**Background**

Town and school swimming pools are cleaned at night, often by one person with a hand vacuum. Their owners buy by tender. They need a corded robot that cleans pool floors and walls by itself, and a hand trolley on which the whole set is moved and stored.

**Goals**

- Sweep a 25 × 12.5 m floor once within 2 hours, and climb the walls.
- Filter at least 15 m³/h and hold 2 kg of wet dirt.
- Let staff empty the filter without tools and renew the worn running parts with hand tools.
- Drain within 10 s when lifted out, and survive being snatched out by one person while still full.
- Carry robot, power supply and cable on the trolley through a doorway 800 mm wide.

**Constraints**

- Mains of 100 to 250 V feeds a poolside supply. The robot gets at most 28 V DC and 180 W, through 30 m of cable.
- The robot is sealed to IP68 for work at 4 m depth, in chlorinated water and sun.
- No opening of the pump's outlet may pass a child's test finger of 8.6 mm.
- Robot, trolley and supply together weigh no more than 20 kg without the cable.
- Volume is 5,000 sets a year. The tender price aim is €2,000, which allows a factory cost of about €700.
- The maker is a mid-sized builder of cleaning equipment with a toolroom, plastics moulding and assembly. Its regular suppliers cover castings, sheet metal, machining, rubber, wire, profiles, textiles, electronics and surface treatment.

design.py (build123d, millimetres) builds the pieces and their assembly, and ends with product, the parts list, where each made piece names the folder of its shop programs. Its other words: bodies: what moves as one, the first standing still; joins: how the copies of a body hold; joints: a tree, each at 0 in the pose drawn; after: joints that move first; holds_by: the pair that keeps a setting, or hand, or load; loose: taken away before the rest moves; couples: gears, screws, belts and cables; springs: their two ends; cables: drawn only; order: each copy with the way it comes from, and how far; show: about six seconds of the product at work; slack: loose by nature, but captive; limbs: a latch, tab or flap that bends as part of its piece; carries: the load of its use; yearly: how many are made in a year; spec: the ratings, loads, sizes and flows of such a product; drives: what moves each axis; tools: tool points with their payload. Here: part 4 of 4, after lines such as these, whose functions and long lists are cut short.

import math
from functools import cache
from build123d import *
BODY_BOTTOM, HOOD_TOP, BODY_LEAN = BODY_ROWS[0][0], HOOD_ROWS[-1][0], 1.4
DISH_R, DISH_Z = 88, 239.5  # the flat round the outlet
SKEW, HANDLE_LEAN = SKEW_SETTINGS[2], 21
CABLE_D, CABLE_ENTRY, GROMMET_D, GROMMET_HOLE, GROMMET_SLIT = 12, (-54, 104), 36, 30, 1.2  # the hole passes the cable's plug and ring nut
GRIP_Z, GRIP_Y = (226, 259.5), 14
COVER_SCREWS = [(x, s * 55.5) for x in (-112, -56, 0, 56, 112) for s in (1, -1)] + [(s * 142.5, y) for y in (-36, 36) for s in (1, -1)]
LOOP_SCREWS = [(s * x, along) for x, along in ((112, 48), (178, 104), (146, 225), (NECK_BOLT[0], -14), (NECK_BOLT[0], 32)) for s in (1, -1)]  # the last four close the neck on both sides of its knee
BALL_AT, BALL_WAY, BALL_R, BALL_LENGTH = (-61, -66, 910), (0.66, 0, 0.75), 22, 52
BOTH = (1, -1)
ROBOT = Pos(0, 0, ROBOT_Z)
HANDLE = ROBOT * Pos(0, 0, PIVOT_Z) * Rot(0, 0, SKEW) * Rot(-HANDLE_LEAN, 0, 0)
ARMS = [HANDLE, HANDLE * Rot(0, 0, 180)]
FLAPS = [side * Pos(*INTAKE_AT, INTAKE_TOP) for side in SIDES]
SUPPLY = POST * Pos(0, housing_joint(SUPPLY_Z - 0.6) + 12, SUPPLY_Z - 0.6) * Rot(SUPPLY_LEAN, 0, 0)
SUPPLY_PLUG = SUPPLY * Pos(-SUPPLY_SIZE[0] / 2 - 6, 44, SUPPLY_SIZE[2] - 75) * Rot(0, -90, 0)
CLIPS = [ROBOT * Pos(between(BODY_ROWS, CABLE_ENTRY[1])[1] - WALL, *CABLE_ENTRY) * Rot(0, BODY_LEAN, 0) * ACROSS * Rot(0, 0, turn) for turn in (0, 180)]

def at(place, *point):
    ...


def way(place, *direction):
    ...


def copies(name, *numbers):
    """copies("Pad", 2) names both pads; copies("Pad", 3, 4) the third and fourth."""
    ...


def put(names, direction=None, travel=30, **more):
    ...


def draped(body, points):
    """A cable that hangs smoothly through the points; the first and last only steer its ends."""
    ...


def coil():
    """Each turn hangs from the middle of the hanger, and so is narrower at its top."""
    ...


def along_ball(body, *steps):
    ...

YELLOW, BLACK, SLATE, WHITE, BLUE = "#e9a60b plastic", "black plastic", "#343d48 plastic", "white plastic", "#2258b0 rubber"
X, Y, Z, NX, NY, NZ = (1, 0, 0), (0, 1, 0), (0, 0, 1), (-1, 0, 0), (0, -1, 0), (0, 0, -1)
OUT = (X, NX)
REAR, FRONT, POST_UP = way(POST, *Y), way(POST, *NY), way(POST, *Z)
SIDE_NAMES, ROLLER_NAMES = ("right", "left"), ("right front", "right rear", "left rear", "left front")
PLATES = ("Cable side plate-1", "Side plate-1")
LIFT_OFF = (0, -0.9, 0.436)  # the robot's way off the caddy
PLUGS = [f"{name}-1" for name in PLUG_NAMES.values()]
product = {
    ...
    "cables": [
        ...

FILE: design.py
        {"d": CABLE_D, "finish": BLUE, "through":
            [["caddy", at(SUPPLY_PLUG, 0, 0, z), way(SUPPLY_PLUG, *Z)] for z in (44, 50)]
            + draped("caddy", [at(SUPPLY_PLUG, 0, 0, 44), at(SUPPLY_PLUG, 0, 0, 85), (-275, 362, 236), (-235, 405, 208), (-170, 425, 228), (-125, 400, 295), (-95, 320, 385), (-85, 235, 460), (-120, 175, 520),
                               *reversed(coil()[1:-4]), (52, -18, 962), (2, -48, 960), BALL_AT])
            + along_ball("caddy", 29) + along_ball("ball", 21, 0, -21) + along_ball("caddy", -50)},
    ],
    "order": [
        put("Body-1"), *[put(f"Drain flap-{k + 1}", OUT[k], 15) for k in (0, 1)],
        {"group": "motor unit", "steps": [
            put("Motor box-1"),
            *[put(f"Drive seal-{k + 1}", OUT[k // 2], 20) for k in range(4)],
            {"group": "socket", "steps": [put("Box socket-1"), put("Socket O-ring-1", NZ, 18)]}, put("@socket", Z, 20), put("Socket nut-1", NZ, 110),
            # The motors' leads are 250 mm long: each is plugged into the board while its motor still lies beside the empty box.
            {"group": "board", "steps": [put("Control board-1"), put(PLUGS, NZ, 10)]}, put("@board", NZ, 90), put(copies("Board screw", 4), NZ, 95),
            *[put([f"{name}-{k + 1}" for name in ("Drive motor", "Drive shaft")], path=[[-s * 24, 0, 0], [0, 0, -70]]) for k, s in enumerate(BOTH)],
            put(["Pump motor-1", "Pump shaft-1"], NZ, 155),
            {"group": "carrier", "steps": [put("Seal carrier-1"), put("Pump seal-1", Z, 20), put("Pump seal-2", Z, 20)]}, put("Carrier O-ring-1", Z, 45), put("@carrier", Z, 45),
            *[put(copies(name, 4 * k + 1, 4 * k + 4), OUT[k], 20) for k in (0, 1) for name in ("Sealing washer", "Motor screw")], put(copies("Sealing washer", 9, 12), Z, 20), put(copies("Pump screw", 4), Z, 25),
            put("Box gasket-1", NZ, 10),
            {"group": "cover", "steps": [put("Box cover-1"), put("Desiccant-1", Z, 10)]}, put("@cover", NZ, 20), put(copies("Cover screw", len(COVER_SCREWS)), NZ, 20),
            put("Motor guard-1", NZ, 25), put(copies("Guard screw", 4), NZ, 20),
            put("Impeller-1", Z, 25), put("Impeller screw-1", Z, 20),
        ]},
        put("@motor unit", Z, 130), put(copies("Mount screw", 4), Z, 110),
        # The cable's plug is passed through the loose side plate, which waits a metre along the tail, and through the body's wall. The clip is closed round the cable above the body and drawn back to the wall.
        {"group": "clip", "steps": [put("Cable clip-1"), put("Cable clip-2", way(CLIPS[1], *Y), 15), *[put(f"Clip screw-{k + 1}", way(CLIPS[k], *Y), 20) for k in (0, 1)]]},
        put("@clip", path=[[-0.5, 0, 0], [0, 0, 90]]), put(copies("Clip wall screw", 2), way(CLIPS[0], *Z), 20), put("Box plug-1", Z, 25), put("Ring nut-1", Z, 30),
        put("Band-1", Z, 90),
        {"group": "hood", "steps": [put("Hood-1"), put(copies("Pad", 2) + copies("Mirrored pad", 2), Z, 25), put(copies("Trim float", 2), NZ, 30)]},
        put("@hood", Z, 90), put(copies("Hood screw", 4), NZ, 100), put("Grille-1", Z, 65), put(copies("Grille screw", 2), Z, 20),
        *[{"group": f"{corner} brush", "steps": [
            put(f"Brush tube-{k + 1}"), put(f"Inner bush-{k + 1}", OUT[1 - k // 2], 15), *[put(f"{name}-{k + 1}", OUT[k // 2], 155) for name in ("Long mat", "Foam ring", "Short mat")],
            put(f"End wheel-{k + 1}", OUT[k // 2], 20), put(f"Outer bush-{k + 1}", OUT[k // 2], 20)]} for k, corner in enumerate(ROLLER_NAMES)],
        *[step for k, end in ((1, "front"), (2, "rear")) for step in (
            {"group": f"{end} roller", "steps": [put(f"Rod-{k}"), put(f"Centre support-{k}", X, 200), put(f"@right {end} brush", X, 195), put(f"@left {end} brush", NX, 195)]}, put(f"@{end} roller", NZ, 75))],
        *[step for k in (0, 1) for step in (put(f"Hex pin-{k + 1}", OUT[k], 60), put(f"Drive pulley-{k + 1}", OUT[k], 45), put(copies("Guide wheel", 2 * k + 1, 2 * k + 2), OUT[k], 35),
                                               {"group": f"track {k + 1}", "steps": [put(f"Track-{k + 1}"), put(f"Track cord-{k + 1}", in_place="wound")]}, put(f"@track {k + 1}", OUT[k], 35))],
        *[step for k, side in enumerate(SIDE_NAMES) for step in (
            {"group": f"{side} arm", "steps": [put(f"Arm-{k + 1}"), put(f"Arm cover-{k + 1}", way(ARMS[k], *NX), 15)]},
            {"group": f"{side} plate", "steps": [
                put(PLATES[k]), put(f"Skew latch-{k + 1}", OUT[1 - k], 25), put(f"Latch spring-{k + 1}", OUT[1 - k], 15),
                put(copies("Latch washer", 2 * k + 1, 2 * k + 2), OUT[1 - k], 15), put(copies("Latch screw", 2 * k + 1, 2 * k + 2), OUT[1 - k], 20),
                put(f"Pivot-{k + 1}", way(ARMS[k], *NX), 50), put(f"Pivot nut-{k + 1}", way(ARMS[k], *NX), 15)]},
            put(f"@{side} plate", OUT[k], 40), put(copies("Rod screw", 2 * k + 1, 2 * k + 2), OUT[k], 25), put(copies("Plate screw", 2 * k + 1, 2 * k + 2), NZ, 120))],
        put("Grommet-1", X, 15),
        {"group": "handle", "steps": [
            put("Grip half-2"), *[put(f"@{side} arm", way(HANDLE, *NY), 50) for side in SIDE_NAMES], put(copies("Float", 2), way(HANDLE, *NY), 50), put("Grip half-1", way(HANDLE, *NY), 50),
            *[put(f"Grip screw-{k + 1}", way(ARMS[k], *NY), 60) for k in (0, 1)]]},
        put("@handle", Z, 80), *[put(f"{name}-{k + 1}", way(ARMS[k], *X), 35) for k in (0, 1) for name in ("Pivot pin", "Pivot washer", "Pivot screw")],
        {"group": "filter", "steps": [
            put("Bottom lid-1"), put(copies("Intake flap", 2), Z, 15), put(copies("Flap screw", 4), Z, 20), put(copies("Lid catch", 2), NZ, 35), put(copies("Catch screw", 2), NZ, 20), put(copies("Bag hoop", 2), Z, 25),
            {"group": "bag", "steps": [put("Filter bag-1"), *[put(f"Bag end-{k + 1}", OUT[k], 10) for k in (0, 1)], put("Bag elastic-1", NZ, 10)]}, put("@bag", Z, 145)]},
        put("@filter", NZ, 145),
        {"group": "caddy", "steps": [
            put("Caddy base-1"), put("Caddy housing-1", REAR, 20), put(copies("Base washer", 6), REAR, 100), put(copies("Base bolt", 6), REAR, 100),
            *[put(names, path=[[14 * v for v in FRONT], [0, 0, -50]]) for names in (copies("Base washer", 7, 12), copies("Base nut", 6))],
            put("Post-1", FRONT, 20), put(copies("Post screw", 4), REAR, 80), put("Axle-1", REAR, 15), put("Housing back-1", REAR, 20), put(copies("Back screw", 6), REAR, 30), put(copies("Supply stud", 2), REAR, 20),
            *[step for k in (0, 1) for step in ({"group": f"wheel {k + 1}", "steps": [put(f"Caddy wheel-{k + 1}"), put(f"Tyre-{k + 1}", OUT[1 - k], 50)]}, put(f"@wheel {k + 1}", OUT[k], 45), put(f"Axle cap-{k + 1}", OUT[k], 20))],
            {"group": "loop", "steps": [
                put("Loop front-1"), put("Cable hanger-1", FRONT, 20), put(copies("Hanger bolt", 4), REAR, 50), put(copies("Hanger nut", 4), path=[[14 * v for v in FRONT], [0, 0, -60]]),
                put("Loop rear-1", REAR, 20), put(copies("Loop screw", len(LOOP_SCREWS)), REAR, 35)]},
            put("@loop", POST_UP, 70), put(copies("Neck bolt", 2), FRONT, 40), put(copies("Spring washer", 2), REAR, 15), put(copies("Cap nut", 2), REAR, 15),
            put("Power supply-1", path=[way(SUPPLY, 0, 0, 16), way(SUPPLY, 0, 30, 0)]), put("Supply plug-1", NX, 20)]},
        put("@caddy", [-v for v in LIFT_OFF], 420),
        {"group": "swivel", "steps": [
            put("Swivel cap-1"), put("Swivel seal-1", Z, 15), put(["Swivel bearing outer-1", "Swivel bearing inner-1"], NZ, 12), put("Swivel nose-1", Z, 25), put("Swivel shim-1", NZ, 12), put("Swivel clip-1", NX, 25),
            *[put(name, Z, 30) for name in ("Lead ferrule-2", "Thrust ring-2", "Gland seal-2", "Gland screw-2")],
            put(["Slip ring stator-1", "Slip ring rotor-1"], NZ, 15),
            {"group": "swivel housing", "steps": [put("Swivel housing-1"), *[put(name, NZ, 30) for name in ("Lead ferrule-1", "Thrust ring-1", "Gland seal-1", "Gland screw-1")]]}, put("@swivel housing", NZ, 65)]},
        put("@swivel", NY, 50), put("Cable ball-1", NY, 50),
    ],
    "show": [
        {"move": {"handle": HANDLE_LEAN + 60, "pump": 1440}, "seconds": 1},
        {"move": {"off the caddy": 400, "right track": 480, "left track": 480, "pump": 3600, "rear flap": 45, "front flap": 45}, "seconds": 1.6, "steady": True},
        {"move": {"right track": 840, "left track": 120, "pump": 5400, "handle": HANDLE_LEAN - 20, "swivel": 180}, "seconds": 1.2, "steady": True},
        {"move": {"right track": 1200, "left track": 480, "pump": 7200, "handle": HANDLE_LEAN + 60, "swivel": 360}, "seconds": 1.2, "steady": True},
        {"move": {"off the caddy": 0, "right track": 720, "left track": 0, "pump": 9000, "rear flap": 0, "front flap": 0, "right drain": 35, "left drain": 35}, "seconds": 1.6, "steady": True},
        {"move": {"handle": 0, "right drain": 0, "left drain": 0}, "seconds": 0.8},
    ],
    "spec": {"grams": 18000, "volts": 28, "watts": 180, "ip": 68,
             "loads": [{"on": "Grip half-1", "newtons": 270, "way": way(HANDLE, *Z), "at": at(HANDLE, 0, -7, GRIP_Z[0])}, {"on": "Bottom lid-1", "newtons": 180, "way": NZ, "at": at(ROBOT, 0, 0, BODY_BOTTOM)}],
             "flows": [{"of": "water", "bar": 0.05, "in": at(FLAPS[0], 0, 0, -14), "out": at(ROBOT, 0, 22, DISH_Z - 8), "open": {"rear flap": 45, "front flap": 45}}]},
}
